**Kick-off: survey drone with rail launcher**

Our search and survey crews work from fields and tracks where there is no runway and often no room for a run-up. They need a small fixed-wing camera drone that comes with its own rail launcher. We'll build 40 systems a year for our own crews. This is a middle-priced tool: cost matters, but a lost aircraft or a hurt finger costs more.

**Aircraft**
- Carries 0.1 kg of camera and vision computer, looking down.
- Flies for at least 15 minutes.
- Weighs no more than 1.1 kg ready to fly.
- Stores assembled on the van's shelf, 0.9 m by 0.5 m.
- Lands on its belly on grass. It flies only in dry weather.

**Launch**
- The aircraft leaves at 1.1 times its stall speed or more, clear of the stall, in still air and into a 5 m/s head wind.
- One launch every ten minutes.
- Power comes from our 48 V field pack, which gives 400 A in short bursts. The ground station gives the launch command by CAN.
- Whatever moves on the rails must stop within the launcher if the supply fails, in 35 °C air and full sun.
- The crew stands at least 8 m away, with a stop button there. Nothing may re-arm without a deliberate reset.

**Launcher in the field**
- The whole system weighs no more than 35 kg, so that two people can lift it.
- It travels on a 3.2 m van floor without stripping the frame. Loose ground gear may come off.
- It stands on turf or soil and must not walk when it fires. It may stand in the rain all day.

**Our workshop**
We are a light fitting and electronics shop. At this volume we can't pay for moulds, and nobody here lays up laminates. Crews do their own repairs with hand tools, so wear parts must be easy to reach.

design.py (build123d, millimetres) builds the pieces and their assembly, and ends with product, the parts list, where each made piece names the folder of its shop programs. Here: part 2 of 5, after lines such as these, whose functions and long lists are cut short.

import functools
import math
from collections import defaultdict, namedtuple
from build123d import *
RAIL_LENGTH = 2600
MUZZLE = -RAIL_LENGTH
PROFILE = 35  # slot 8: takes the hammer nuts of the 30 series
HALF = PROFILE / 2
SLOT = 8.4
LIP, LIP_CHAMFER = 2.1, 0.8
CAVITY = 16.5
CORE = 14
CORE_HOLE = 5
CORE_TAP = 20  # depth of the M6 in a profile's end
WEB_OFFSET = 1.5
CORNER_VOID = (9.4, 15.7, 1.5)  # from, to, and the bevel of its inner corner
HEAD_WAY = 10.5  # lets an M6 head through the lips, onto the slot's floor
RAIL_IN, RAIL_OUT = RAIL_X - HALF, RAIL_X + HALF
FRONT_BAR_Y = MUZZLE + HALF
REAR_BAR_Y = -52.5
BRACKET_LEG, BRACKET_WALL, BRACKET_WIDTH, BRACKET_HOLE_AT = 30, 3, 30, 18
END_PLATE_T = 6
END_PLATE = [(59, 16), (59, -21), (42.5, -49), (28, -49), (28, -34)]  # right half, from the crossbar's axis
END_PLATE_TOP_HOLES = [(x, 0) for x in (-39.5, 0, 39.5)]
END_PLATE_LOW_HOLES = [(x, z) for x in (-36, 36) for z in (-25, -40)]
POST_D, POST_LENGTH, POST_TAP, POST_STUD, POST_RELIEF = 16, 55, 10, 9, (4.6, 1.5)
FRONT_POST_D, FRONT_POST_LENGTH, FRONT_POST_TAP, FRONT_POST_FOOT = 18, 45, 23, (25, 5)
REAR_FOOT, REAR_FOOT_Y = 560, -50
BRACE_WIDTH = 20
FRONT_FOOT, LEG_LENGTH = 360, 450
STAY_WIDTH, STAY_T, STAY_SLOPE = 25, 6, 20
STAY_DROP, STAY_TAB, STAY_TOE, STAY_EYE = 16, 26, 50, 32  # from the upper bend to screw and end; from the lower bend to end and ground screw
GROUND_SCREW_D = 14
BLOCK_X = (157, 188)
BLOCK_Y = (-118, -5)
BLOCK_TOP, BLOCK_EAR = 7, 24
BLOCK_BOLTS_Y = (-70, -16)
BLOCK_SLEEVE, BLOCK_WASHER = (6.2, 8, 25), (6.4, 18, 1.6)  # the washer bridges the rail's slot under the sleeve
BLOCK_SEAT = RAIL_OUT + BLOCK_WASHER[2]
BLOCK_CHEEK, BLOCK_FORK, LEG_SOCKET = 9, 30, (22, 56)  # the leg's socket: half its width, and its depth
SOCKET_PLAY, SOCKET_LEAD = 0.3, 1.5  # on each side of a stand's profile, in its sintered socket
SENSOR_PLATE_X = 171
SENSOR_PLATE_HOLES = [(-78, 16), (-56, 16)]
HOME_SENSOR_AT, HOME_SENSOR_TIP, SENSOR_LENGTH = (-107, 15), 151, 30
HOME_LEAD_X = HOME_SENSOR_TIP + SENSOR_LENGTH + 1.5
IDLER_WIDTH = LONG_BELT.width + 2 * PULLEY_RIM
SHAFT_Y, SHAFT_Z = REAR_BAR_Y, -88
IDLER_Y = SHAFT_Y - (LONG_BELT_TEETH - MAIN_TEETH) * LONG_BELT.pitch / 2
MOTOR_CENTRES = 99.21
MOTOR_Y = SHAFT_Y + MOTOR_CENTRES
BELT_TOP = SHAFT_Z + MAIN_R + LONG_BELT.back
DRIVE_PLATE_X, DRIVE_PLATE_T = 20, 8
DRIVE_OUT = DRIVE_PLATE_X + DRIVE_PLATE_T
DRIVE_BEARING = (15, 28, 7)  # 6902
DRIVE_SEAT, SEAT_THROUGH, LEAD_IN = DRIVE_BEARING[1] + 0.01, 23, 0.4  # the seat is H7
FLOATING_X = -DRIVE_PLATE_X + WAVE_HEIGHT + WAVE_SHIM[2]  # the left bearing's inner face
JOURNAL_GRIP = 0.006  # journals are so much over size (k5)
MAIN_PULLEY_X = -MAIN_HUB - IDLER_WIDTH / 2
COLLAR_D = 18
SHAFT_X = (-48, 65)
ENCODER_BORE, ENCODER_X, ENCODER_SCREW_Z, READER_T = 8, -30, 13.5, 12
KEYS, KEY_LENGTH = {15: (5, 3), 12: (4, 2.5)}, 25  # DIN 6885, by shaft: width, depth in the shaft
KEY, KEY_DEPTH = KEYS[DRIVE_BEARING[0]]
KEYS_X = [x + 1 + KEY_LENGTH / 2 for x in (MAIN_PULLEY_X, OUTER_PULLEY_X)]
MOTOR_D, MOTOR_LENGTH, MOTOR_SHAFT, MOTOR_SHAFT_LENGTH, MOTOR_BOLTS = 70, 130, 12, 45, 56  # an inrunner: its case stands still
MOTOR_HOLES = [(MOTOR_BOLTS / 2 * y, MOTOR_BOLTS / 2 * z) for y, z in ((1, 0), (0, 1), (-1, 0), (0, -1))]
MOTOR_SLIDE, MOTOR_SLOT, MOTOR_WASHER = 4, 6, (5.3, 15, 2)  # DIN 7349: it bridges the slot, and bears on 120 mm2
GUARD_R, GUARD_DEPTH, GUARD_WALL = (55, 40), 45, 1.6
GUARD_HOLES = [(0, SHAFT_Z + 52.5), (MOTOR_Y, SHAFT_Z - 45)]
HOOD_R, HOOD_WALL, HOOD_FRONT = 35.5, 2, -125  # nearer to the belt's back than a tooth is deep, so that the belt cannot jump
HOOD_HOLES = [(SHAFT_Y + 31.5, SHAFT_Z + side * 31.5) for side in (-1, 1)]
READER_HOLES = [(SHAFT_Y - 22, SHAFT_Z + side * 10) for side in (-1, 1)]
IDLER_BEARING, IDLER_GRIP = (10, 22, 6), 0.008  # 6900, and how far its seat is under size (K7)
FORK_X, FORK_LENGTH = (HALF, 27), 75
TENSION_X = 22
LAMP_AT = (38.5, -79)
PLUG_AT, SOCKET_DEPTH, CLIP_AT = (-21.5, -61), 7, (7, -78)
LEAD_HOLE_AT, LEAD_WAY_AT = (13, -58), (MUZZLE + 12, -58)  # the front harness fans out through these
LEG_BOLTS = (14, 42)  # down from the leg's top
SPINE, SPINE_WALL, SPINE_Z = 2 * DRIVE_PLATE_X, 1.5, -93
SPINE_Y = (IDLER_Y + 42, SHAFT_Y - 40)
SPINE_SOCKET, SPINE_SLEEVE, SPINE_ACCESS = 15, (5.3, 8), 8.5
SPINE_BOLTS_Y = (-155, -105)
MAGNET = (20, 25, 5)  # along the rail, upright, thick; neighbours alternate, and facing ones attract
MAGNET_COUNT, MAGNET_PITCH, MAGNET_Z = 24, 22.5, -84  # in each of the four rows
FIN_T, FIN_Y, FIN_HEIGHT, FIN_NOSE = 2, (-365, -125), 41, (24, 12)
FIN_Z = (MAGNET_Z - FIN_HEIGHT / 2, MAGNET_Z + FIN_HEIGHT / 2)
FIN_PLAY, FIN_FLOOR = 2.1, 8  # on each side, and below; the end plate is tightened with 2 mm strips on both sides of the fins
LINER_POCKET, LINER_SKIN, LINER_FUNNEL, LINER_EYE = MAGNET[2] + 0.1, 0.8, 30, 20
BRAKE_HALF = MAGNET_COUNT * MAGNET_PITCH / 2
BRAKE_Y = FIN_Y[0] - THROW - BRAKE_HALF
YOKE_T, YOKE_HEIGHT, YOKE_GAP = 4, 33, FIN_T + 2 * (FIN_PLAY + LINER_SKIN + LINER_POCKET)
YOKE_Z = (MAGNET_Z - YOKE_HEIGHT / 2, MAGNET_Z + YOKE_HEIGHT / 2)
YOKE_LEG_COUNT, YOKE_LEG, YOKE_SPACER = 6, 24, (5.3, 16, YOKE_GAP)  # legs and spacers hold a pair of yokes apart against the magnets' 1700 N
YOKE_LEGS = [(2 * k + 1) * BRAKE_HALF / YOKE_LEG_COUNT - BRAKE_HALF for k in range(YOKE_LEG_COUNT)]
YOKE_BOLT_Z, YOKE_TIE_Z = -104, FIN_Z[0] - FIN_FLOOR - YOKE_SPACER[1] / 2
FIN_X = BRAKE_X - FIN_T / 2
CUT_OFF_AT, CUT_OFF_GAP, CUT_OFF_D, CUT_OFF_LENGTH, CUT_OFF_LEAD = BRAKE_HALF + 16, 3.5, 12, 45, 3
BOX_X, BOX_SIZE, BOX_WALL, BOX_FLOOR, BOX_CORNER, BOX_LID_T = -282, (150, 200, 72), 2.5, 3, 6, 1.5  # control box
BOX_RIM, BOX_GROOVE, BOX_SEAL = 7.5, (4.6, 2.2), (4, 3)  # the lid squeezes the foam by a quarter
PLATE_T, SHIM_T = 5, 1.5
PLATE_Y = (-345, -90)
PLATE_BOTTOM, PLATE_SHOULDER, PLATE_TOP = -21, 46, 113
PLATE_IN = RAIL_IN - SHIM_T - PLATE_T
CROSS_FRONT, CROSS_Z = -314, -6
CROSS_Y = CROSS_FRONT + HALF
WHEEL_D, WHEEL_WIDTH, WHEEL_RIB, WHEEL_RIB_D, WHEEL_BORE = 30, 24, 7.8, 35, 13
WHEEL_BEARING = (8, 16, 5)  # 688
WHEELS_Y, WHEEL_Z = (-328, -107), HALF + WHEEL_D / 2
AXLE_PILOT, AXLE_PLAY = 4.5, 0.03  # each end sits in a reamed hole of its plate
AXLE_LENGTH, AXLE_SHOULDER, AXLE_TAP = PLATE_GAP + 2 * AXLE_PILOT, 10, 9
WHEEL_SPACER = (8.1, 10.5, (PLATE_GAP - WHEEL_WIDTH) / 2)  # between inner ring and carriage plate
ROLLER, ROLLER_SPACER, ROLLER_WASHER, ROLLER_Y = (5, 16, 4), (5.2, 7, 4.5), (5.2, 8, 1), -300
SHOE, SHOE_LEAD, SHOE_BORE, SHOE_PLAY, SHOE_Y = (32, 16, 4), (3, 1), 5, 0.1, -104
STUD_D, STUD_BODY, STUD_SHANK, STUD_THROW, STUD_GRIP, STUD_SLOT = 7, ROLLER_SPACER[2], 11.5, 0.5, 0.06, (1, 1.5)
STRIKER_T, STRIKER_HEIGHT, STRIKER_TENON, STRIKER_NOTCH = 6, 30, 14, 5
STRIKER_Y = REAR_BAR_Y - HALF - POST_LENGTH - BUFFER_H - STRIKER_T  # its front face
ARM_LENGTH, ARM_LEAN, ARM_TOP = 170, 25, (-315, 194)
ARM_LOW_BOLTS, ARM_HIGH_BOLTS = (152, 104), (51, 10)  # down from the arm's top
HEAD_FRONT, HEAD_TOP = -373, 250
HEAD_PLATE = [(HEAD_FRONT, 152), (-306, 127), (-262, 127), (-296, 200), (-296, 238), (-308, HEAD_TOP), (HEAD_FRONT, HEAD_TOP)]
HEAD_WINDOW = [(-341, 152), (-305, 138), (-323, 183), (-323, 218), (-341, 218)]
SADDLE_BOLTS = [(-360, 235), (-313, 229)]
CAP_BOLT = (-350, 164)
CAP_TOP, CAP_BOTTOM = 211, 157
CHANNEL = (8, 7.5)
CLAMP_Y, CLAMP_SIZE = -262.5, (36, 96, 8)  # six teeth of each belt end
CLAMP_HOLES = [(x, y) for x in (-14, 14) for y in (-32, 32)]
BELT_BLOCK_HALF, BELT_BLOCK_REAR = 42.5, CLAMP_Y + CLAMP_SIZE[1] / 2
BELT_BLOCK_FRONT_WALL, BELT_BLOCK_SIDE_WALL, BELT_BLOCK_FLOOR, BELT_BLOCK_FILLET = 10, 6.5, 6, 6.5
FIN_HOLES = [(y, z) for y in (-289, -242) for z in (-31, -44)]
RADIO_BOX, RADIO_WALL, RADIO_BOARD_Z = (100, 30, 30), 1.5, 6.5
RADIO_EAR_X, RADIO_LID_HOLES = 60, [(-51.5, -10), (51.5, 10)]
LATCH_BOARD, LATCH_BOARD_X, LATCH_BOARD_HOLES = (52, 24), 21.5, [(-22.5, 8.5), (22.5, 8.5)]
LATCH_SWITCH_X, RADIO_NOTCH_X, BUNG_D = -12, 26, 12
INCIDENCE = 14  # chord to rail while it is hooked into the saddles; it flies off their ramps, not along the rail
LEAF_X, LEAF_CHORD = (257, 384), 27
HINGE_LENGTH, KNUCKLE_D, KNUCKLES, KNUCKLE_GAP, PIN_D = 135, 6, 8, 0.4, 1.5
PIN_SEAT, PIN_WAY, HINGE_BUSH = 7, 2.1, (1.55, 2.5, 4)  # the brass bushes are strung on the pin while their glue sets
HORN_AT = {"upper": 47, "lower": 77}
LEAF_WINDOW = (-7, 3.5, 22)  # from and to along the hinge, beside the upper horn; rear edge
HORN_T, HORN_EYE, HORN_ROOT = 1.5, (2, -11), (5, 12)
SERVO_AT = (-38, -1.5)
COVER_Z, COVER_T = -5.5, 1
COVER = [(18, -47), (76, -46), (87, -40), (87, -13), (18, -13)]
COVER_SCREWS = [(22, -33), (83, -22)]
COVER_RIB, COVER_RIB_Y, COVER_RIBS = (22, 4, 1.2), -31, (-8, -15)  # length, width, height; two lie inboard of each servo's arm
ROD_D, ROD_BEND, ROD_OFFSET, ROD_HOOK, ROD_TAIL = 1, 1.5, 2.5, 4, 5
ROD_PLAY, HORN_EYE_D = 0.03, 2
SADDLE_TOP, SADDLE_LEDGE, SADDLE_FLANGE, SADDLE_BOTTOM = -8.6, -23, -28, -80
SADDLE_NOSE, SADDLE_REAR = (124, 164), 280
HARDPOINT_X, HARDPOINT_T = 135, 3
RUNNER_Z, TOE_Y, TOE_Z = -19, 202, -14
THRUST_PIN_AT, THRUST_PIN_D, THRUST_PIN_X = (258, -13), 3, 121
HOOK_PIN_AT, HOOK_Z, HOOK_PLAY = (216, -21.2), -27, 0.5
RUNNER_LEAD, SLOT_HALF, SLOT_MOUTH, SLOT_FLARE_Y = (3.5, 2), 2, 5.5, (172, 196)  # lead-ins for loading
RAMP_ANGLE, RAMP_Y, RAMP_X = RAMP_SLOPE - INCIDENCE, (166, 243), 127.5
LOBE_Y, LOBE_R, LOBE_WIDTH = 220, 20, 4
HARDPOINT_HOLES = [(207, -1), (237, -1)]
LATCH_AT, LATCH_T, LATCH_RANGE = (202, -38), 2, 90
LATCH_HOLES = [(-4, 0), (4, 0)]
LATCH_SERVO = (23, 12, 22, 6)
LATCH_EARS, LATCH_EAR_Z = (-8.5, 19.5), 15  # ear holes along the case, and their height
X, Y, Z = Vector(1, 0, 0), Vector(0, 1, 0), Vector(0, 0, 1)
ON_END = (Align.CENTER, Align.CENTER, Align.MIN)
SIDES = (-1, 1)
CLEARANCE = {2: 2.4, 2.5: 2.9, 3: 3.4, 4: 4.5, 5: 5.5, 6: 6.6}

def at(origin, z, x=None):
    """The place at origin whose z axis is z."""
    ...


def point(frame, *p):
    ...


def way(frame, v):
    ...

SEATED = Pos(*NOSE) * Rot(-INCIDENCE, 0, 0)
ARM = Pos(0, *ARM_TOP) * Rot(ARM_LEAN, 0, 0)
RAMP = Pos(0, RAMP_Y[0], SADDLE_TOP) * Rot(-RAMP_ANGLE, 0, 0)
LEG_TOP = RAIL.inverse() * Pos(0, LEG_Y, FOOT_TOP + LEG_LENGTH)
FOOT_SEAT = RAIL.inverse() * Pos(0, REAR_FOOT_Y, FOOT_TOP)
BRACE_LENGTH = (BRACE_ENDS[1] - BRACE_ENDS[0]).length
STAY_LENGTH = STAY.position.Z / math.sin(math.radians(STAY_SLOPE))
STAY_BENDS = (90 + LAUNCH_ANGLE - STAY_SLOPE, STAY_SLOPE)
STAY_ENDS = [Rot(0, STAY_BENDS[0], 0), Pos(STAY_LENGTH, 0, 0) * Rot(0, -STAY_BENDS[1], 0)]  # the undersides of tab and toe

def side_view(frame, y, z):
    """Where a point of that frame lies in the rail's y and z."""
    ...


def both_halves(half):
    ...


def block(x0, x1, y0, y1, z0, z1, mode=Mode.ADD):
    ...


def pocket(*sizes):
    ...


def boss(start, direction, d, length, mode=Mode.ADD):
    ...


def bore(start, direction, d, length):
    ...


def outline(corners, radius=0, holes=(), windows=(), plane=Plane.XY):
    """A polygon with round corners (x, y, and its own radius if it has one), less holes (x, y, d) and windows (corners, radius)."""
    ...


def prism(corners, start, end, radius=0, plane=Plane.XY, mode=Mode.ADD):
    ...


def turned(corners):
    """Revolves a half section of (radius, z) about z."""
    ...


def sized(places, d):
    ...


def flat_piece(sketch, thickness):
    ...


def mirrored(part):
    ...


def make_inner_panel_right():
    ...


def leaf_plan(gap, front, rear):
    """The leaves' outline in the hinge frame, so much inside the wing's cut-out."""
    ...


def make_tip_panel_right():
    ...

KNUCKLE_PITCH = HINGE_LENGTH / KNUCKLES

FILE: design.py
BUSH_SEATS = {  # mouth of each seat along the hinge, and the way that it faces
    "upper": [(KNUCKLE_GAP, -1), (HINGE_LENGTH - KNUCKLE_PITCH - KNUCKLE_GAP / 2, 1)],
    "lower": [(KNUCKLE_PITCH + KNUCKLE_GAP / 2, -1), (HINGE_LENGTH - KNUCKLE_GAP, 1)],
    "wing": [(0, 1), (HINGE_LENGTH, -1)],
}


def leaf(which):
    """In the hinge frame, shut. The two leaves' knuckles take turns along the pin."""
    side, r, pitch = (1 if which == "upper" else -1), KNUCKLE_D / 2, KNUCKLE_PITCH
    with BuildPart() as part:
        prism([(0, 0.15 * side), (LEAF_CHORD, 0.15 * side), (LEAF_CHORD, 1.0 * side), (0.3, (r - 0.05) * side)], 0, HINGE_LENGTH + 10, plane=Plane.YZ)
        boss((0, 0, 0), X, KNUCKLE_D, HINGE_LENGTH)
        for k in range(side > 0, KNUCKLES, 2):
            bore((k * pitch - KNUCKLE_GAP / 2, 0, 0), X, KNUCKLE_D + 2 * KNUCKLE_GAP, pitch + KNUCKLE_GAP + 5 * (k == KNUCKLES - 1))
        prism(leaf_plan(KNUCKLE_GAP, -r - 1, LEAF_CHORD), -5, 5, mode=Mode.INTERSECT)
        bore((0, 0, 0), X, PIN_WAY, HINGE_LENGTH)
        for x, face in BUSH_SEATS[which]:
            bore((x, 0, 0), X * -face, HINGE_BUSH[1] + 0.2, HINGE_BUSH[2])
        pocket(HORN_AT[which] - HORN_T / 2 - 0.05, HORN_AT[which] + HORN_T / 2 + 0.05, HORN_ROOT[0] - 0.05, HORN_ROOT[1] + 0.05, -5, 5)
        if which == "lower":  # the upper leaf's horn hangs through this window
            pocket(HORN_AT["upper"] + LEAF_WINDOW[0], HORN_AT["upper"] + LEAF_WINDOW[1], 0, LEAF_WINDOW[2], -5, 5)
    return part.part


def make_upper_leaf_right():
    return leaf("upper")


def make_lower_leaf_right():
    return leaf("lower")


def make_inner_panel_left():
    return mirrored(make_inner_panel_right())


def make_tip_panel_left():
    return mirrored(make_tip_panel_right())


def make_upper_leaf_left():
    return mirrored(make_upper_leaf_right())


def make_lower_leaf_left():
    return mirrored(make_lower_leaf_right())


def horn(top):
    (y, z), (front, rear) = HORN_EYE, HORN_ROOT
    corners = [(front, top), (front, -4.2), (y - 2.6, z + 2), (y - 2.6, z - 2.4), (y + 3, z - 2.4), (rear, -4.2), (rear, top)]
    return flat_piece(outline(corners, 0.8, [(y, z, HORN_EYE_D)]), HORN_T)


def make_upper_horn():
    return horn(2.1)


def make_lower_horn():
    return horn(-0.2)


def make_servo_cover_right():
    slots = [([(s - 1.6, SERVO_AT[0] - 6), (s + 1.6, SERVO_AT[0] - 6), (s + 1.6, SERVO_AT[0] + 10), (s - 1.6, SERVO_AT[0] + 10)], 1) for s in HORN_AT.values()]
    length, width, height = COVER_RIB
    with BuildPart() as cover:
        extrude(outline(COVER, 3, sized(COVER_SCREWS, 2.6), slots), amount=COVER_T, dir=Z)
        with BuildSketch():
            with Locations(*[(s + beside, COVER_RIB_Y) for s in HORN_AT.values() for beside in COVER_RIBS]):
                SlotOverall(length, width, rotation=90)
        extrude(amount=-height, taper=45)
    return cover.part


def make_servo_cover_left():
    return mirrored(make_servo_cover_right())


ROD_LENGTH = math.hypot(*SERVO_AT)  # arm, rod, horn and wing make a parallelogram


def make_pushrod():
    """Its Z-bend passes along y through the servo's arm; the straight end runs along x, through the horn's stopper."""
    with BuildPart() as rod:
        with BuildLine():
            FilletPolyline((-ROD_HOOK, -ROD_OFFSET), (0, -ROD_OFFSET), (0, ROD_OFFSET), (ROD_LENGTH + ROD_TAIL, ROD_OFFSET), radius=ROD_BEND)
        with BuildSketch(Plane(origin=(-ROD_HOOK, -ROD_OFFSET, 0), z_dir=X)):
            Circle(ROD_D / 2)
        sweep()
    return rod.part


HINGE_PIN_LENGTH = 150


def make_hinge_pin():
    with BuildPart() as pin:
        Cylinder(PIN_D / 2, HINGE_PIN_LENGTH, align=ON_END)
    return pin.part


def make_hardpoint():
    """A runner with a toe for the latch. Its foot and heel hook under the saddle's two pins, and slide off them forward."""

    def hook(pin, bottom, play):
        y, under = pin[0], pin[1] - THRUST_PIN_D / 2 - HOOK_PLAY
        return [(y + 5 - RUNNER_LEAD[0], bottom), (y + 5, bottom + RUNNER_LEAD[1], 0.3), (y + 5, under - 1.2, 0.3), (y + 1, under), (y - THRUST_PIN_D / 2 - play, under)]

    foot, heel = hook(HOOK_PIN_AT, HOOK_Z, HOOK_PLAY), hook(THRUST_PIN_AT, RUNNER_Z, 0)
    corners = [(TOE_Y, RUNNER_Z), (TOE_Y + 6, HOOK_Z), *foot, (foot[-1][0], RUNNER_Z), *heel, (heel[-1][0], SADDLE_TOP), (242, SADDLE_TOP), (242, 3), (TOE_Y, 3), (TOE_Y, -6), (TOE_Y + 7, SADDLE_TOP), (TOE_Y + 7, TOE_Z), (TOE_Y, TOE_Z)]
    return flat_piece(outline(corners, 0.5, sized(HARDPOINT_HOLES, 2.5)), HARDPOINT_T)


# ---------------------------------------------------------------- launcher: slotted profile
def profile_section():
    under = HALF - LIP
    slot = [(SLOT / 2 + LIP_CHAMFER + 1, HALF + 1), (SLOT / 2, HALF - LIP_CHAMFER), (SLOT / 2, under), (CAVITY / 2, under), (CAVITY / 2, CAVITY / 2 + WEB_OFFSET), (CORE / 2 - WEB_OFFSET, CORE / 2)]
    near, far, bevel = CORNER_VOID
    cuts = [outline(both_halves(slot)), outline([(far, far), (near, far), (near, near + bevel), (near + bevel, near), (far, near)], 0.4)]
    with BuildSketch() as section:
        RectangleRounded(PROFILE, PROFILE, 1.5)
        with PolarLocations(0, 4):
            for cut in cuts:
                add(cut, mode=Mode.SUBTRACT)
        Circle(CORE_HOLE / 2, mode=Mode.SUBTRACT)
    return section.sketch


def profile(length, tapped, crossed):
    """Lies along z from 0. tapped: ends with an M6 in the core. crossed: places where a screw goes through, its head on the +x side."""
    with BuildPart() as bar:
        extrude(profile_section(), amount=length)
        for z in tapped:
            bore((0, 0, z), -Z if z else Z, 6, CORE_TAP)
        for z in crossed:
            bore((HALF, 0, z), -X, CLEARANCE[6], PROFILE)
            bore((HALF, 0, z), -X, HEAD_WAY, 4)
    return bar.part


# length, tapped ends, cross holes
PROFILES = {
    "Rail": (RAIL_LENGTH, (0,), (-REAR_BAR_Y, -FRONT_BAR_Y)),
    "Crossbar": (2 * RAIL_IN, (0, 2 * RAIL_IN), ()),
    "Carriage crossbar": (2 * PLATE_IN, (), ()),
    "Arm": (ARM_LENGTH, (), ()),
    "Front leg": (LEG_LENGTH, (0,), ()),
    "Front foot": (FRONT_FOOT, (), (FRONT_FOOT / 2,)),
    "Rear foot": (REAR_FOOT, (), ()),
}


def make_rail():
    return profile(*PROFILES["Rail"])


def make_crossbar():
    return profile(*PROFILES["Crossbar"])


def make_carriage_crossbar():
    return profile(*PROFILES["Carriage crossbar"])


def make_arm():
    return profile(*PROFILES["Arm"])


def make_front_leg():
    return profile(*PROFILES["Front leg"])


def make_front_foot():
    return profile(*PROFILES["Front foot"])


def make_rear_foot():
    return profile(*PROFILES["Rear foot"])


def make_corner_bracket():
    """The corner lies along z, the legs along x and y."""
    leg, wall = BRACKET_LEG, BRACKET_WALL
    with BuildPart() as bracket:
        prism([(0, 0), (leg, 0), (leg, wall), (wall, wall), (wall, leg), (0, leg)], -BRACKET_WIDTH / 2, BRACKET_WIDTH / 2)
        bore((BRACKET_HOLE_AT, 0, 0), Y, CLEARANCE[5], wall)
        bore((0, BRACKET_HOLE_AT, 0), X, CLEARANCE[5], wall)
    return bracket.part


# ---------------------------------------------------------------- launcher: frame
def make_end_plate():
    holes = sized(END_PLATE_TOP_HOLES + END_PLATE_LOW_HOLES, CLEARANCE[6])
    return flat_piece(outline(both_halves(END_PLATE), 1.5, holes), END_PLATE_T)


# diameter, length, the foot's diameter and height, and for the buffer's stud: thread, tap drill, depth of thread
POSTS = {
    "Buffer post": (POST_D, POST_LENGTH, None, 6, 5, POST_TAP),
    "Front buffer post": (FRONT_POST_D, FRONT_POST_LENGTH, FRONT_POST_FOOT, 8, 6.8, FRONT_POST_TAP),
}


def buffer_post(d, length, foot, size, tap_drill, tap):
    neck, relief = POST_RELIEF[0] / 2, POST_RELIEF[1]
    base = [(foot[0] / 2, 0), (foot[0] / 2, foot[1] - 0.5), (foot[0] / 2 - 0.5, foot[1]), (d / 2, foot[1], 0.4)] if foot else [(d / 2, 0)]
    with BuildPart() as post:
        turned([(0, -POST_STUD), (2.4, -POST_STUD), (3, 0.6 - POST_STUD), (3, -relief), (neck, -relief), (neck, 0), *base, (d / 2, length - 0.5), (d / 2 - 0.5, length), (0, length)])
        bore((0, 0, length), -Z, size, tap)
        bore((0, 0, length), -Z, tap_drill, tap + 3)
    return post.part


def make_buffer_post():
    return buffer_post(*POSTS["Buffer post"])


def make_front_buffer_post():
    return buffer_post(*POSTS["Front buffer post"])


def stand_socket(depth, start, end, plane):
    """The room of a stand's profile, with play and a lead-in. It opens toward the plane's -y, where the cheeks end at that depth."""
    half = HALF + SOCKET_PLAY
    with BuildPart() as room:
        prism(both_halves([(half, 0), (half, SOCKET_LEAD - depth), (half + SOCKET_LEAD, -depth), (half + SOCKET_LEAD, -depth - 10)]), start, end, plane=plane)
    return room.part


def make_side_block_right():
    """In the rail frame: bolts to the rail and straddles the rear foot."""
    (x0, x1), (front, rear), cheek = BLOCK_X, BLOCK_Y, HALF + BLOCK_CHEEK
    foot = [side_view(FOOT_SEAT, y, z) for y, z in ((cheek, 14), (cheek, -BLOCK_FORK), (-cheek, -BLOCK_FORK), (-cheek, 14))]
    hollow_foot = [side_view(FOOT_SEAT, y, 10) for y in (cheek - 5, 5 - cheek)]
    with BuildPart() as part:
        prism([(front, BLOCK_TOP), (rear, BLOCK_TOP), (rear, -40), *foot, (front, -40)], x0, x1, 1.5, Plane.YZ)
        prism([(front + 4, -11), (rear - 4, -11), (rear - 4, -40), *hollow_foot, (front + 4, -39)], x0, x1 - 3, 4, Plane.YZ, Mode.SUBTRACT)
        for first, last in ((HOME_SENSOR_AT[0], BLOCK_BOLTS_Y[0]), BLOCK_BOLTS_Y):
            prism([(first + 8, -15), (last - 8, -15), (last - 8, BLOCK_TOP - 4), (first + 8, BLOCK_TOP - 4)], x0, x1 - 3, 3, Plane.YZ, Mode.SUBTRACT)
        prism([(-97, BLOCK_TOP), (-44, BLOCK_TOP), (-44, BLOCK_EAR), (-84, BLOCK_EAR)], SENSOR_PLATE_X + PLATE_T, x1, plane=Plane.YZ)
        block(BLOCK_SEAT, x0, BLOCK_BOLTS_Y[0] - 8, BLOCK_BOLTS_Y[1] + 8, -BLOCK_TOP, BLOCK_TOP)
        for y in BLOCK_BOLTS_Y:
            bore((RAIL_OUT, y, 0), X, BLOCK_SLEEVE[1] + 0.1, 50)
            bore((BLOCK_SEAT + BLOCK_SLEEVE[2], y, 0), X, 11, 20)
        bore((HOME_LEAD_X, HOME_SENSOR_AT[0], BLOCK_TOP), -Z, 3.8, 22)  # the switch's lead runs down inside
        for y, z in SENSOR_PLATE_HOLES:
            bore((SENSOR_PLATE_X + PLATE_T, y, z), X, 6, 9)
        with Locations(FOOT_SEAT):
            add(stand_socket(BLOCK_FORK, x0, x1, Plane.YZ), mode=Mode.SUBTRACT)
            bore(((x0 + x1) / 2, -30, -HALF), Y, CLEARANCE[5], 60)
    return part.part


def make_side_block_left():
    return mirrored(make_side_block_right())


def make_sensor_plate():
    corners = [(BLOCK_Y[0], BLOCK_TOP), (-46, BLOCK_TOP), (-46, BLOCK_EAR), (-94, 42), (BLOCK_Y[0], 42)]
    return flat_piece(outline(corners, 2, [*sized(SENSOR_PLATE_HOLES, CLEARANCE[5]), (*HOME_SENSOR_AT, 8.4)]), PLATE_T)

def make_stay():
    """Its long flat lies on z = 0, from the upper bend along x; both ends are bent up."""
    (tab, toe), t = STAY_ENDS, STAY_T
    insets = [t * math.tan(math.radians(bend / 2)) for bend in STAY_BENDS]
    ends = [[(p.X, p.Z) for p in (point(frame, x, 0, 0), point(frame, x, 0, t))] for frame, x in ((tab, -STAY_TAB), (toe, STAY_TOE))]
    with BuildPart() as stay:
        section = [(0, 0, 2 * t), (STAY_LENGTH, 0, 2 * t), *ends[1], (STAY_LENGTH - insets[1], t, t), (insets[0], t, t), *ends[0][::-1]]
        prism(section, -STAY_WIDTH / 2, STAY_WIDTH / 2, plane=Plane.XZ)
        bore(point(tab, -STAY_DROP, 0, 0), way(tab, Z), CLEARANCE[6], t)
        bore(point(toe, STAY_EYE, 0, 0), way(toe, Z), GROUND_SCREW_D + 0.5, t)
    return stay.part


def make_idler_fork():
    """In the rail frame: hangs behind the end plate, and carries idler, lamp and front leg; the spine butts in its socket."""
    front, rear, (inner, outer), (cheek, deep) = MUZZLE, MUZZLE + FORK_LENGTH, FORK_X, LEG_SOCKET
    socket = [side_view(LEG_TOP, y, z) for y, z in ((cheek, -6), (cheek, -deep), (-cheek, -deep), (-cheek, -6))]
    with BuildPart() as fork:
        prism([(front, -HALF), (front + 35, -HALF), (rear, -56), (rear, -125), *socket, (front, -130)], -outer, outer, plane=Plane.YZ)
        block(-42.5, 42.5, front, front + 25, -47, -HALF)
        pocket(-inner, inner, front + 6, rear, -129, -41.5)
        pocket(-20, 20, front + 6, rear, -54, -41.5)
        prism(both_halves([(20, front + 6), (20, front + PROFILE - 4)]), -45, -HALF, 3, mode=Mode.SUBTRACT)  # the crossbar covers it
        prism([(-20, -41.5), (20, -41.5), (20, -44), (6, -53), (-16, -53), (-20, -49)], -front - 7, -front + 1, 1.5, Plane.XZ, Mode.SUBTRACT)
        with Locations(LEG_TOP):
            add(stand_socket(deep, -40, 40, Plane.XZ), mode=Mode.SUBTRACT)
            add(stand_socket(cheek, -deep, 0, Plane.XY), mode=Mode.SUBTRACT)
            for side in SIDES:
                for down in LEG_BOLTS:
                    bore((0, 0, -down), X * side, CLEARANCE[5], 30)
                    bore((side * (HALF + PLATE_T), 0, -down), X * side, 10.5, 10)
        for x, z in END_PLATE_LOW_HOLES:
            bore((x, front, z), Y, 7, 12)
        mouth, half = SPINE_Y[0] + SPINE_SOCKET, SPINE / 2 + 0.3
        for side in SIDES:
            block(side * (IDLER_WIDTH / 2 + 1.5), side * outer, rear - 2, mouth, SPINE_Z - half - 3, SPINE_Z + half + 3)
        prism([(SPINE_Y[0], -half), (mouth - 2, -half), (mouth, -half - 1), (mouth, half + 1), (mouth - 2, half), (SPINE_Y[0], half)], -half, half, plane=Plane.YZ.shift_origin((0, 0, SPINE_Z)), mode=Mode.SUBTRACT)
        prism([(IDLER_Y - 10, SHAFT_Z - 5.1, 4), (mouth, SHAFT_Z - 5.1), (mouth, SHAFT_Z + 5.1), (IDLER_Y - 10, SHAFT_Z + 5.1, 4)], -outer, outer, plane=Plane.YZ, mode=Mode.SUBTRACT)
        for side in SIDES:
            bore((side * TENSION_X, front, SHAFT_Z), Y, CLEARANCE[4], 45)
        block(outer, LAMP_AT[0] + 10, front, front + 4, LAMP_AT[1] - 11, LAMP_AT[1] + 10)
        bore((LAMP_AT[0], front, LAMP_AT[1]), Y, 12.2, 4)
        x, z = PLUG_AT
        pocket(x - 2.8, x + 2.8, front, front + SOCKET_DEPTH, z - 5.3, z + 5.3)
        pocket(x - 2, x + 2, front, LEAD_WAY_AT[0] + 2, z - 4, z + 4)  # the socket's leads
        bore((LEAD_HOLE_AT[0], front, LEAD_HOLE_AT[1]), Y, 6, 8)
        bore((-outer, *LEAD_WAY_AT), X, 5, 2 * outer)
        boss((CLIP_AT[0], front, CLIP_AT[1]), Y, 10, 8)
        bore((CLIP_AT[0], front, CLIP_AT[1]), Y, 5, 8)
    return fork.part


IDLER_RIB = IDLER_WIDTH - 2 * IDLER_BEARING[2]
IDLER_SHOULDER = 13


def make_idler_axle():
    r, end, c = (IDLER_BEARING[0] + JOURNAL_GRIP) / 2, FORK_X[1], 0.5
    half = [(r - c, end), (r, end - c), (r, IDLER_RIB / 2), (IDLER_SHOULDER / 2, IDLER_RIB / 2)]
    with BuildPart() as axle:
        turned([(0, end), *half, *((r, -z) for r, z in half[::-1]), (0, -end)])
        for side in SIDES:
            bore((-r, 0, side * TENSION_X), X, 4, 2 * r)  # M4 for the tension screws
    return axle.part


SPINE_HOLES = [(y, SPINE_Z) for y in SPINE_BOLTS_Y]
SLEEVE_HOLES = SPINE_HOLES + [(BRAKE_Y + y, YOKE_BOLT_Z) for y in YOKE_LEGS]


def make_spine():
    """Lies along y, with its axis on z = 0."""
    with BuildPart() as tube:
        with BuildSketch(Plane.XZ.offset(-SPINE_Y[1])):
            Rectangle(SPINE, SPINE)
            Rectangle(SPINE - 2 * SPINE_WALL, SPINE - 2 * SPINE_WALL, mode=Mode.SUBTRACT)
        extrude(amount=SPINE_Y[1] - SPINE_Y[0])
        for y, z in SLEEVE_HOLES:
            bore((-SPINE / 2, y, z - SPINE_Z), X, SPINE_SLEEVE[1] + 0.1, SPINE)
        for x, y in CLAMP_HOLES:  # the belt clamp's screws go in through these, with the carriage at home
            bore((x, CLAMP_Y + y, -SPINE / 2), Z, SPINE_ACCESS, SPINE)
    return tube.part


def make_knee_brace():
    """From the front foot, where it is tapped, up to the brake."""
    with BuildPart() as brace:
        with BuildSketch():
            with Locations((BRACE_LENGTH / 2, 0)):
                SlotCenterToCenter(BRACE_LENGTH, BRACE_WIDTH)
        extrude(amount=PLATE_T)
        bore((0, 0, 0), Z, 5, PLATE_T)
        bore((BRACE_LENGTH, 0, 0), Z, CLEARANCE[5], PLATE_T)
    return brace.part


YOKE_TIE_HOLES = [(y, YOKE_TIE_Z) for y in YOKE_LEGS]
YOKE_BOLT_HOLES = [(y, YOKE_BOLT_Z) for y in YOKE_LEGS if y > 0]
YOKE_TAPS = sized(YOKE_TIE_HOLES + [(-y, z) for y, z in YOKE_BOLT_HOLES], 5)
CUT_OFF_HOLE = (CUT_OFF_AT, MAGNET_Z, CUT_OFF_D)


def yoke(holes, rear=BRAKE_HALF):
    """A strip behind the magnets, with legs down to the spacers; x runs rearward from the brake's middle."""
    (low, high), foot, half = YOKE_Z, YOKE_TIE_Z - LINER_EYE / 2, YOKE_LEG / 2
    legs = [corner for y in YOKE_LEGS for corner in ((y - half, low, 6), (y - half, foot, 10), (y + half, foot, 10), (y + half, low, 6))]
    return flat_piece(outline([(-BRAKE_HALF, low), *legs, (rear, low), (rear, high), (-BRAKE_HALF, high)], 3, holes), YOKE_T)


def make_outer_yoke():
    """Its rear end is tapped M12 x 1 for the cut-off switch."""
    return yoke([*sized(YOKE_TIE_HOLES, CLEARANCE[5]), CUT_OFF_HOLE], BRAKE_HALF + LINER_FUNNEL)


def make_inner_yoke():
    """Its partner is turned end for end, so that each screw through the spine finds a clear hole in one and a thread in the other."""
    return yoke(YOKE_TAPS + sized(YOKE_BOLT_HOLES, CLEARANCE[5]))


def make_magnet_liner():
    """Half of one slot, from its middle along y; its eyes hold the spacers. The yokes are bolted up empty; then each magnet slides down
    into its own pocket, where a skin keeps it from the fin and from its partner. The funnel leads the fin in, and dirt falls through."""
    half, (low, high), end = YOKE_GAP / 2, YOKE_Z, BRAKE_HALF + LINER_FUNNEL
    gap = FIN_T / 2 + FIN_PLAY
    with BuildPart() as liner:
        block(-half, half, 0.25, end, low, high)
        for y, z in YOKE_BOLT_HOLES:
            block(-half, half, y - LINER_EYE / 2, y + LINER_EYE / 2, YOKE_TIE_Z, low)
            boss((-half, y, YOKE_TIE_Z), X, LINER_EYE, YOKE_GAP)
            bore((-half, y, YOKE_TIE_Z), X, YOKE_SPACER[1] + 0.4, YOKE_GAP)
            bore((-half, y, z), X, 9.5, YOKE_GAP)  # room for the head or tip of a screw through the spine
        prism(both_halves([(gap, 0), (gap, BRAKE_HALF), (half - 1.5, end)]), YOKE_TIE_Z - 3, high, mode=Mode.SUBTRACT)
        with BuildSketch(Plane.XY.offset(MAGNET_Z - MAGNET[1] / 2)):
            with Locations((0, BRAKE_HALF / 2)):
                with GridLocations(YOKE_GAP, MAGNET_PITCH, 2, MAGNET_COUNT // 2):
                    Rectangle(2 * LINER_POCKET, MAGNET[0] + 0.4)
        extrude(amount=YOKE_HEIGHT, mode=Mode.SUBTRACT)
        bore((-half, CUT_OFF_AT, MAGNET_Z), X, CUT_OFF_D + 1, YOKE_GAP)
    return liner.part


def make_yoke_spacer():
    return washer(*YOKE_SPACER)


# ---------------------------------------------------------------- launcher: drive
DRIVE_BRACKET_HOLES = [(REAR_BAR_Y + side * (HALF + BRACKET_HOLE_AT), 0) for side in SIDES]
DRIVE_HOLES = {"left": sized(HOOD_HOLES, CLEARANCE[3]), "right": []}
DRIVE_SINKS, SUNK_HEAD = {"left": SPINE_HOLES, "right": []}, 11.2  # the left fin passes these screws' heads
DRIVE_TAPS = {"left": sized(DRIVE_BRACKET_HOLES, 5) + sized(READER_HOLES, 3), "right": sized(DRIVE_BRACKET_HOLES + SPINE_HOLES, 5) + sized(GUARD_HOLES, 4)}


def drive_plate_blank(which):
    """The cut outline, forked over the rear crossbar, with a tongue for the spine."""
    reach, fork = HALF + BRACKET_LEG + 2, HALF + 0.15
    top = [(REAR_BAR_Y + y, z, r) for y, z, r in ((-reach, 11, 4), (-fork, 11, 1), (-fork, -HALF, 1), (fork, -HALF, 1), (fork, 11, 1), (reach, 11, 4))]
    lower = {
        "left": [(REAR_BAR_Y + reach, -22), (SHAFT_Y + 41, -50), (SHAFT_Y + 41, -129), (HOOD_FRONT, -129)],
        "right": [(REAR_BAR_Y + reach, -27, 4), (MOTOR_Y + 41, -56), (MOTOR_Y + 41, -116), (MOTOR_Y + 18, -138), (SHAFT_Y - 32, -138), (HOOD_FRONT, -121)],
    }[which]
    tongue = [(SPINE_BOLTS_Y[0] - 12, SPINE_Z - SPINE / 2), (SPINE_BOLTS_Y[0] - 12, SPINE_Z + SPINE / 2), (HOOD_FRONT, -47), (REAR_BAR_Y - reach, -22)]
    first, last = SPINE_BOLTS_Y[0] + 11, SPINE_BOLTS_Y[1] - 11
    windows = [([(first, SPINE_Z - 12), (last, SPINE_Z - 12), (last, SPINE_Z + 12), (first, SPINE_Z + 12)], 6)]
    if which == "left":
        windows.append(([(SHAFT_Y + y, z) for y, z in both_halves([(28, -48), (28, -30)])], 6))
    with BuildSketch() as blank:
        add(outline(top + lower + tongue, 10, [(SHAFT_Y, SHAFT_Z, SEAT_THROUGH)], windows))
        if which == "right":
            with Locations((MOTOR_Y, SHAFT_Z)):
                SlotCenterToCenter(MOTOR_SLIDE, MOTOR_SHAFT + 4, mode=Mode.SUBTRACT)
                with Locations(*MOTOR_HOLES):
                    SlotCenterToCenter(MOTOR_SLIDE, MOTOR_SLOT, mode=Mode.SUBTRACT)  # the motor slides to tighten its belt
    return blank.sketch


def drive_plate(which):
    with BuildPart() as plate:
        extrude(drive_plate_blank(which), amount=DRIVE_PLATE_T)
        inward = -Z if which == "left" else Z
        bore((SHAFT_Y, SHAFT_Z, DRIVE_PLATE_T * (which == "left")), inward, DRIVE_SEAT, DRIVE_BEARING[2])
        chamfer([e for e in plate.edges().group_by(Axis.Z)[-(which == "left")] if abs(e.length - math.pi * DRIVE_SEAT) < 0.1], LEAD_IN)
        for y, z, d in DRIVE_TAPS[which] + DRIVE_HOLES[which]:
            bore((y, z, 0), Z, d, DRIVE_PLATE_T)
        for y, z in DRIVE_SINKS[which]:
            with Locations(at((y, z, 0), -Z)):
                CounterSinkHole(CLEARANCE[5] / 2, SUNK_HEAD / 2, DRIVE_PLATE_T, 90)
    return plate.part


def make_drive_plate_left():
    return drive_plate("left")


def make_drive_plate_right():
    return drive_plate("right")


SHAFT_STEP = -DRIVE_OUT + 1
COLLAR_FROM = IDLER_WIDTH / 2


def make_drive_shaft():
    r, small, c = (DRIVE_BEARING[0] + JOURNAL_GRIP) / 2, ENCODER_BORE / 2, 0.5
    with BuildPart() as shaft:
        turned([(0, SHAFT_X[0]), (small - c, SHAFT_X[0]), (small, SHAFT_X[0] + c), (small, SHAFT_STEP), (r - c, SHAFT_STEP), (r, SHAFT_STEP + c), (r, COLLAR_FROM), (COLLAR_D / 2, COLLAR_FROM), (COLLAR_D / 2, DRIVE_PLATE_X), (r, DRIVE_PLATE_X), (r, SHAFT_X[1] - c), (r - c, SHAFT_X[1]), (0, SHAFT_X[1])])
        with BuildSketch(Plane.YZ.offset(DRIVE_BEARING[0] / 2 - KEY_DEPTH)):  # DIN 6885 keyways
            with Locations(*[(0, x) for x in KEYS_X]):
                SlotOverall(KEY_LENGTH, KEY, rotation=90)
        extrude(amount=KEY, mode=Mode.SUBTRACT)
    return shaft.part


RING_WIDTH, RING_BORE = MAIN_PULLEY_X - FLOATING_X, 15.2


def make_spacer_ring():
    with BuildPart() as ring:
        turned([(RING_BORE / 2, 0), (COLLAR_D / 2, 0), (COLLAR_D / 2, RING_WIDTH), (RING_BORE / 2, RING_WIDTH)])
    return ring.part


def make_belt_guard():
    def plan(big, small):
        lean = math.asin((big - small) / MOTOR_CENTRES)
        touch = [(y + r * math.sin(lean), SHAFT_Z + side * r * math.cos(lean)) for side in (1, -1) for y, r in ((SHAFT_Y, big), (MOTOR_Y, small))]
        with BuildSketch() as sketch:
            with BuildLine():
                Line(touch[0], touch[1])
                ThreePointArc(touch[1], (MOTOR_Y + small, SHAFT_Z), touch[3])
                Line(touch[3], touch[2])
                ThreePointArc(touch[2], (SHAFT_Y - big, SHAFT_Z), touch[0])
            make_face()
        return sketch.sketch

    with BuildPart() as guard:
        extrude(plan(*GUARD_R), amount=GUARD_DEPTH, dir=Z)
        fillet(guard.edges().group_by(Axis.Z)[-1], 3)
        for y, z in GUARD_HOLES:
            prism([(y - 6, z - 5), (y + 6, z - 5), (y + 6, z + 5), (y - 6, z + 5)], 0, 4, 3)
            block(y - 6, y + 6, z, SHAFT_Z, 0, 4)
            bore((y, z, 0), Z, CLEARANCE[4], 4)
        extrude(plan(*(r - GUARD_WALL for r in GUARD_R)), amount=GUARD_DEPTH - GUARD_WALL, dir=Z, mode=Mode.SUBTRACT)
    return guard.part


def make_pulley_hood():
    """Shuts in the main pulley between the drive plates."""
    r = HOOD_R + HOOD_WALL
    with BuildPart() as hood:
        prism([(HOOD_FRONT, SHAFT_Z - r), (SHAFT_Y + r, SHAFT_Z - r, 6), (SHAFT_Y + r, SHAFT_Z + r, 6), (HOOD_FRONT, SHAFT_Z + r)], 0, SPINE - 0.5)
        bore((SHAFT_Y, SHAFT_Z, 0), Z, 2 * HOOD_R, SPINE)
        pocket(HOOD_FRONT, SHAFT_Y, SHAFT_Z - HOOD_R, SHAFT_Z + HOOD_R, 0, SPINE)
        for y, z in HOOD_HOLES:
            bore((y, z, 0), Z, 2.3, 10)
    return hood.part


BOX_FLOOR_HOLES, BOX_DECK = [(12, 0), (52, 0)], 8
BOX_UNITS = {  # middle, and holes from it
    "Drive controller": ((20, 48), [(x, y) for x in (-40, 40) for y in (-30, 30)]),
    "Contactor": ((8, -42), [(-27, 0), (27, 0)]),
    "Precharge resistor": ((59, -32), [(0, -19), (0, 19)]),
}
UNIT_FLANGE = 3
INTERLOCK_BOARD, INTERLOCK_X, INTERLOCK_HOLES = (40, 150), -50, [(x, y) for x in (-16, 16) for y in (-46, 46)]
INTERLOCK_PLUGS = {"supply": (15, -68), "precharge": (15, -57), "contactor": (15, -32), "controller": (15, 28), "front": (-15, -62), "station": (-15, 28)}
INTERLOCK_AERIAL = (17, 53)
BOX_UNIT_HOLES = [(x + dx, y + dy) for (x, y), holes in BOX_UNITS.values() for dx, dy in holes]
BOX_LID_HOLES = [(side * (BOX_SIZE[0] / 2 + 6), y) for side in (-1, 1) for y in (-85, 0, 85)]  # outside the seal
BOX_WALL_HOLES = {  # wall, x, z, thread, and what goes in
    "fuse": (-1, -4, 18, 12, "Fuse holder"),
    "sensors": (-1, 44, 20, 20, "Sensor gland"),
    "front": (-1, -48, 50, 20, "Cable gland"),
    "inlet": (-1, -4, 48, 25, "Power inlet"),
    "station": (1, -48, 50, 20, "Cable gland"),
    "hall": (1, -5, 50, 20, "Cable gland"),
    "motor": (1, 42, 50, 25, "Motor gland"),
}


def box_plan(grow, z=0, width=0):
    """The box's outline, so much larger; with a width, a band along it."""
    with BuildSketch(Plane.XY.offset(z)) as plan:
        for more, mode in ((grow + width / 2, Mode.ADD), (grow - width / 2, Mode.SUBTRACT))[:1 + bool(width)]:
            RectangleRounded(BOX_SIZE[0] + 2 * more, BOX_SIZE[1] + 2 * more, BOX_CORNER + more, mode=mode)
    return plan.sketch


def make_control_box():
    """One closed tub: its units stand on blind bosses, and the lid's seal lies in the rim."""
    top = BOX_SIZE[2]
    with BuildPart() as box:
        extrude(box_plan(0), amount=top)
        extrude(box_plan(-BOX_WALL, BOX_FLOOR), amount=top, mode=Mode.SUBTRACT)
        extrude(box_plan(0, top, BOX_RIM), amount=-4)
        for x, y in BOX_LID_HOLES:
            boss((x, y, top), -Z, 9, 8)
            block(math.copysign(BOX_SIZE[0] / 2 - 1, x), x, y - 4.5, y + 4.5, top - 8, top)
            bore((x, y, top), -Z, 4, 8)
        extrude(box_plan(0, top, BOX_GROOVE[0]), amount=-BOX_GROOVE[1], mode=Mode.SUBTRACT)
        for x, y in BOX_UNIT_HOLES:
            boss((x, y, 0), Z, 10, BOX_DECK)
            bore((x, y, BOX_DECK), -Z, 5, 6.5)
        for x, y in INTERLOCK_HOLES:
            boss((INTERLOCK_X + x, y, 0), Z, 5.5, BOX_DECK)
            bore((INTERLOCK_X + x, y, BOX_DECK), -Z, 1.7, 6)
        for x, y in BOX_FLOOR_HOLES:
            bore((x, y, 0), Z, CLEARANCE[5], BOX_FLOOR)
        for wall, x, z, d, _ in BOX_WALL_HOLES.values():
            bore((x, wall * BOX_SIZE[1] / 2, z), -Y * wall, d + 0.3, BOX_WALL)
    return box.part


def make_box_lid():
    x, y = BOX_LID_HOLES[-1][0] + 4.5, BOX_SIZE[1] / 2 + BOX_RIM / 2 + 1
    return flat_piece(outline([(-x, -y), (x, -y), (x, y), (-x, y)], 10, sized(BOX_LID_HOLES, CLEARANCE[3])), BOX_LID_T)


# ---------------------------------------------------------------- carriage (flat pieces lie in the rail's y and z)
def arm_holes(downs):
    return sized([side_view(ARM, 0, -down) for down in downs], CLEARANCE[5])


ROLLER_HOLES, STUD_HOLES = [(ROLLER_Y, 0)], [(SHOE_Y, 0, 5.1)]
AXLE_HOLES = sized([(y, WHEEL_Z) for y in WHEELS_Y], WHEEL_BEARING[0])
CROSS_HOLES = [(CROSS_Y + side * (HALF + BRACKET_HOLE_AT), CROSS_Z) for side in SIDES]
PLATE_TAPS = {"outer": sized(ROLLER_HOLES, 5), "inner": sized([*ROLLER_HOLES, *CROSS_HOLES, (STRIKER_Y - BRACKET_HOLE_AT, 0)], 5)}
STRIKER_TAPS = [(side * (PLATE_IN - BRACKET_HOLE_AT), 0, 5) for side in SIDES]
TENON_PLAY = 0.1


def carriage_plate(which):
    (front, rear), top = PLATE_Y, side_view(ARM, 0, (PLATE_TOP - ARM_TOP[1]) / math.cos(math.radians(ARM_LEAN)))[0]
    corners = [(front, PLATE_BOTTOM), (rear, PLATE_BOTTOM), (rear, PLATE_SHOULDER), (-220, PLATE_SHOULDER + 8), (top + 19, PLATE_TOP), (top - 22, PLATE_TOP), (front, PLATE_SHOULDER + 14)]
    windows = [([(-314, 14), (-124, 14), (-124, 37), (-260, 44), (-284, 84), (-314, 46)], 6)]
    if which == "inner":
        first, last, half = STRIKER_Y - TENON_PLAY, STRIKER_Y + STRIKER_T + TENON_PLAY, STRIKER_TENON / 2 + TENON_PLAY
        windows.append(([(first, -half), (last, -half), (last, half), (first, half)], 0))
    return flat_piece(outline(corners, 4, AXLE_HOLES + STUD_HOLES + arm_holes(ARM_LOW_BOLTS) + PLATE_TAPS[which], windows), PLATE_T)


def make_outer_carriage_plate():
    return carriage_plate("outer")


def make_inner_carriage_plate():
    return carriage_plate("inner")


def make_striker_bar():
    """Lies along x, with its upper edge toward +y."""
    high, tenon, end = STRIKER_HEIGHT / 2, STRIKER_TENON / 2, PLATE_IN + PLATE_T - 0.5
    first, last = FIN_X - 0.15, FIN_X + FIN_T + 0.15
    notch = [(first, -high, 1), (first, STRIKER_NOTCH - high), (last, STRIKER_NOTCH - high), (last, -high, 1)]
    right = [*notch, (PLATE_IN, -high), (PLATE_IN, -tenon), (end, -tenon, 1), (end, tenon, 1), (PLATE_IN, tenon), (PLATE_IN, high)]
    return flat_piece(outline([*right, *((-x, *rest) for x, *rest in right[::-1])], 0, STRIKER_TAPS), STRIKER_T)


def make_shoe():
    x, y, (run, rise) = SHOE[0] / 2, SHOE[1] / 2, SHOE_LEAD
    return flat_piece(outline(both_halves([(x - run, -y), (x, rise - y), (x, y - rise), (x - run, y)]), 1, [(0, 0, SHOE_BORE)]), SHOE[2])


def make_eccentric_stud():
    """Its shoulder lies on z = 0. A screwdriver turns it from outside the carriage plate, and its nut locks it."""
    end, (width, depth) = STUD_BODY + SHOE[2], STUD_SLOT
    with BuildPart() as stud:
        turned([*shank(5, STUD_SHANK), (STUD_D / 2, 0), (STUD_D / 2, STUD_BODY), (0, STUD_BODY)])
        boss((STUD_THROW, 0, STUD_BODY), Z, SHOE_BORE + STUD_GRIP, SHOE[2])
        chamfer(stud.edges().filter_by_position(Axis.Z, end, end), LEAD_IN)
        pocket(-3, 3, -width / 2, width / 2, -STUD_SHANK, depth - STUD_SHANK)
    return stud.part


def make_arm_shim():
    """Keeps the carriage plates clear of the rail."""
    low, high = ARM_LOW_BOLTS
    corners = [side_view(ARM, y, -down) for y, down in ((-9, high - 8), (9, high - 8), (9, low + 8), (-9, low + 8))]
    return flat_piece(outline(corners, 2, arm_holes(ARM_LOW_BOLTS)), SHIM_T)


def head_plate(extra=()):
    return flat_piece(outline(HEAD_PLATE, 2, arm_holes(ARM_HIGH_BOLTS) + sized([*SADDLE_BOLTS, *extra], CLEARANCE[5]), [(HEAD_WINDOW, 4)]), PLATE_T)


def make_head_plate():
    return head_plate()


def make_cap_side_plate():
    """The head plate on each arm's +x side, which also holds the arm's cap."""
    return head_plate([CAP_BOLT])


WHEEL_SEAT = WHEEL_BEARING[1] - 0.04  # acetal gives more than metal


def make_wheel():
    r, w, rib, seat, deep = WHEEL_D / 2, WHEEL_WIDTH / 2, WHEEL_RIB / 2, WHEEL_SEAT, WHEEL_BEARING[2]
    half = [(WHEEL_BORE / 2, w - deep), (seat / 2, w - deep), (seat / 2, w - 0.3), (seat / 2 + 0.3, w), (r - 0.5, w), (r, w - 0.5), (r, rib), (WHEEL_RIB_D / 2 - 0.5, rib), (WHEEL_RIB_D / 2, rib - 0.5)]
    with BuildPart() as wheel:
        turned([*half, *((r, -z) for r, z in half[::-1])])
    return wheel.part


def make_wheel_axle():
    r, pilot, end = (WHEEL_BEARING[0] + JOURNAL_GRIP) / 2, (WHEEL_BEARING[0] - AXLE_PLAY) / 2, AXLE_LENGTH / 2
    seat, shoulder = WHEEL_WIDTH / 2, WHEEL_WIDTH / 2 - WHEEL_BEARING[2]
    half = [(pilot - 0.3, end), (pilot, end - 0.3), (pilot, seat + 0.5), (r, seat), (r, shoulder), (AXLE_SHOULDER / 2, shoulder)]
    with BuildPart() as axle:
        turned([(0, end), *half, *((r, -z) for r, z in half[::-1]), (0, -end)])
        for side in SIDES:
            bore((0, 0, side * end), -Z * side, 5, AXLE_TAP)
            bore((0, 0, side * end), -Z * side, 4.2, AXLE_TAP + 2.5)
    return axle.part


def make_wheel_spacer():
    inside, outside, width = WHEEL_SPACER
    with BuildPart() as ring:
        turned([(inside / 2, 0), (outside / 2, 0), (outside / 2, width), (inside / 2, width)])
    return ring.part


def make_arm_cap():
    front_face = (ARM_TOP[1] - CAP_BOTTOM) / math.cos(math.radians(ARM_LEAN)) - HALF * math.tan(math.radians(ARM_LEAN))
    on_arm = [side_view(ARM, y, z) for y, z in ((HALF, 0), (-HALF, 0), (-HALF, -front_face))]
    with BuildPart() as cap:
        prism([(HEAD_FRONT + 4, CAP_BOTTOM), (HEAD_FRONT + 4, CAP_TOP), (on_arm[0][0], CAP_TOP), *on_arm], -HALF, HALF, plane=Plane.YZ)
        pocket(-CHANNEL[0] / 2, CHANNEL[0] / 2, HEAD_FRONT, on_arm[0][0], CAP_TOP - CHANNEL[1], CAP_TOP)
        prism([(HEAD_FRONT + 7, CAP_BOTTOM + 3), (HEAD_FRONT + 48, CAP_BOTTOM + 3), (HEAD_FRONT + 37, 188), (HEAD_FRONT + 45, 200), (HEAD_FRONT + 7, 200)], -HALF, HALF - 10, 3, Plane.YZ, Mode.SUBTRACT)
        bore((HALF, *CAP_BOLT), -X, 6, 9)
        with Locations(ARM):
            block(-4, 4, -HALF - 1, -HALF + 2, -24, -2)  # keys into the arm's slot
    return cap.part

def make_saddle_right():
    """In the aircraft frame: the wing's runner lies in its slot, and the latch swings below it."""
    from_rail = SEATED.inverse()
    rear, level = side_view(from_rail, HEAD_PLATE[3][0], CAP_TOP), math.tan(math.radians(INCIDENCE))
    knee = (rear[0] - (rear[1] - SADDLE_BOTTOM) / level, SADDLE_BOTTOM)
    (y, z), (length, thick, height, shaft) = LATCH_AT, LATCH_SERVO
    floors = [(y + 8.5, z - 8.5), (HOOK_PIN_AT[0] + 7, HOOK_Z - HOOK_PLAY), (THRUST_PIN_AT[0] + 8, RUNNER_Z)]  # end and height of each level of the slot
    slot = [(150, 0), (150, floors[0][1])]
    for (end, low), (_, high) in zip(floors, floors[1:]):
        slot += [(end, low), (end, high - RUNNER_LEAD[1]), (end + RUNNER_LEAD[0], high)]
    slot += [floors[-1], (floors[-1][0], 0)]
    with BuildPart() as saddle:
        prism([(RAIL_IN, 175), SADDLE_NOSE, (RAIL_OUT, 176), (RAIL_OUT, SADDLE_REAR), (RAIL_IN, SADDLE_REAR)], SADDLE_BOTTOM, SADDLE_LEDGE)
        prism([(150, 0), (SADDLE_REAR, 0), (SADDLE_REAR, SADDLE_FLANGE), rear, knee, (150, SADDLE_BOTTOM)], RAIL_IN, RAIL_OUT, plane=Plane.YZ, mode=Mode.INTERSECT)
        prism([(118, 168), SADDLE_NOSE, (RAIL_OUT, 176), (157, 186), (152, SADDLE_REAR), (118, SADDLE_REAR)], SADDLE_FLANGE, SADDLE_TOP)
        prism(slot, HARDPOINT_X - SLOT_HALF, HARDPOINT_X + SLOT_HALF, plane=Plane.YZ, mode=Mode.SUBTRACT)  # open at the front, where the runner's foot leaves
        prism([(HARDPOINT_X + x, y) for x, y in both_halves([(SLOT_MOUTH, 150), *zip((SLOT_MOUTH, SLOT_HALF), SLOT_FLARE_Y)])], floors[1][1], 0, mode=Mode.SUBTRACT)
        vee = both_halves([(SLOT_MOUTH, 0), (SLOT_MOUTH, SADDLE_TOP), (SLOT_HALF, SADDLE_TOP + SLOT_HALF - SLOT_MOUTH)])
        prism([(HARDPOINT_X + x, z) for x, z in vee], -RAMP_Y[1], -150, plane=Plane.XZ, mode=Mode.SUBTRACT)
        with Locations(RAMP):
            pocket(RAIL_IN, RAMP_X, -10, RAMP_Y[1] - RAMP_Y[0], 0, LOBE_R)
        pocket(RAIL_IN, RAIL_IN + LATCH_EAR_Z + 2, y + LATCH_EARS[0] - 4, y + LATCH_EARS[1] + 4, z - thick / 2 - 0.3, z + thick / 2 + 0.3)
        pocket(RAIL_IN, RAIL_IN + height + 0.3, y - shaft - 0.3, y - shaft + length + 0.3, z - thick / 2 - 0.3, z + thick / 2 + 0.3)
        bore((RAIL_IN, y, z), X, 12.4, 27)
        bore((HARDPOINT_X, y, z), X, 13.5, 10)  # reaches the latch's screws
        for along in LATCH_EARS:
            bore((RAIL_IN, y + along, z), X, 1.7, LATCH_EAR_Z + 8)
        for pin in (THRUST_PIN_AT, HOOK_PIN_AT):
            bore((110, *pin), X, THRUST_PIN_D + 0.1, 35)
        pocket(RAIL_IN + 9, RAIL_OUT - 9, 176, 290, -67, -48.5)
        pocket(RAIL_IN + 3, HARDPOINT_X + 4, 229, 290, -43, -26)
        for bolt in SADDLE_BOLTS:
            bore((RAIL_IN, *side_view(from_rail, *bolt)), X, 6, PROFILE)
    return saddle.part


def make_saddle_left():
    return mirrored(make_saddle_right())


def make_latch():
    """About its pivot; it stands before the hardpoint's toe against the propeller's thrust, and its beak closes over it."""
    under = TOE_Z - LATCH_AT[1] + HOOK_PLAY
    corners = [(-6.5, -6.5, 6), (6.5, -6.5, 6), (6.5, 4, 3), (-0.3, 12, 2), (-0.3, under, 0.3), (3, under, 0.5), (4.5, under + 0.8, 0.5), (4.5, under + 3.3, 1), (-6.5, under + 3.3, 3)]
    return flat_piece(outline(corners, 0, sized(LATCH_HOLES, CLEARANCE[2])), LATCH_T)


def make_belt_block():
    """Joins the belt and both brake fins to the carriage: screwed to the end plate, it bears under the crossbar."""
    half, wall, r, inner, top = BELT_BLOCK_HALF, CROSS_FRONT + BELT_BLOCK_FRONT_WALL, BELT_BLOCK_FILLET, FIN_X - BELT_BLOCK_SIDE_WALL, CROSS_Z - HALF
    right = [(half, CROSS_FRONT), (half, wall), (FIN_X, wall, r), (FIN_X, BELT_BLOCK_REAR)]
    with BuildPart() as part:
        prism([*right, *((-x, *rest) for x, *rest in right[::-1])], BELT_TOP, top)
        prism(both_halves([(inner, wall), (inner, BELT_BLOCK_REAR + 2 * r)]), BELT_TOP + BELT_BLOCK_FLOOR, top, r, mode=Mode.SUBTRACT)
        for x, z in END_PLATE_LOW_HOLES:
            bore((x, CROSS_FRONT, CROSS_Z + z), Y, 6, BELT_BLOCK_FRONT_WALL + r)
        for x, y in CLAMP_HOLES:
            bore((x, CLAMP_Y + y, BELT_TOP), Z, 4, BELT_BLOCK_FLOOR)
        for y, z in FIN_HOLES:
            for side in SIDES:
                bore((side * FIN_X, y, z), X * -side, 5, BELT_BLOCK_SIDE_WALL)
    return part.part


def make_brake_fin():
    """Screwed to the belt block; its tail stands up into a notch of the striker bar."""
    (front, rear), (low, high), first, last = FIN_Y, FIN_Z, FIN_HOLES[0][0] - 7, FIN_HOLES[-1][0] + 7
    tail, top = STRIKER_Y + STRIKER_T / 2, STRIKER_NOTCH - STRIKER_HEIGHT / 2
    corners = [(first, -24.5), (last, -24.5), (last + 12, high), (tail - 12, high), (tail - 7, top), (tail + 7, top), (tail + 12, high), (rear, high), (rear, low)]
    corners += [(front + FIN_NOSE[0], low), (front, low + FIN_NOSE[1]), (front, high), (first, high)]
    return flat_piece(outline(corners, 3, sized(FIN_HOLES, CLEARANCE[5])), FIN_T)


BUNG = at((LATCH_BOARD_X + LATCH_SWITCH_X, -RADIO_BOX[1] / 2, RADIO_BOARD_Z + 3), -Y)


def make_radio_box():
    """Its back lies on z = 0, on the carriage's crossbar."""
    length, width, depth = RADIO_BOX
    with BuildPart() as box:
        prism([(-67, -6.5), (67, -6.5), (67, 6.5), (-67, 6.5)], 0, BRACKET_WALL, 4)
        prism([(-length / 2, -width / 2), (length / 2, -width / 2), (length / 2, width / 2), (-length / 2, width / 2)], 0, depth, 2)
        for x, y in RADIO_LID_HOLES:
            boss((x, y, 0), Z, 5.5, depth)
            bore((x, y, depth), -Z, 1.7, 7)
        pocket(RADIO_WALL - length / 2, length / 2 - RADIO_WALL, RADIO_WALL - width / 2, width / 2 - RADIO_WALL, RADIO_WALL, depth)
        for x, y in LATCH_BOARD_HOLES:
            boss((LATCH_BOARD_X + x, y, 0), Z, 5, RADIO_BOARD_Z)
            bore((LATCH_BOARD_X + x, y, RADIO_BOARD_Z), -Z, 1.7, 5.5)
        for side in SIDES:
            bore((side * RADIO_EAR_X, 0, 0), Z, CLEARANCE[5], BRACKET_WALL)
            pocket(side * RADIO_NOTCH_X - 4, side * RADIO_NOTCH_X + 4, -width / 2, 0, depth - 7, depth)  # the arm's cable comes in here
            bore((side * (length / 2 - 6), width / 2, depth - 3), -Y, 2.5, RADIO_WALL)  # drain
        bore(BUNG.position, Y, BUNG_D, RADIO_WALL)  # a fingertip reaches the switch once the bung is out
    return box.part
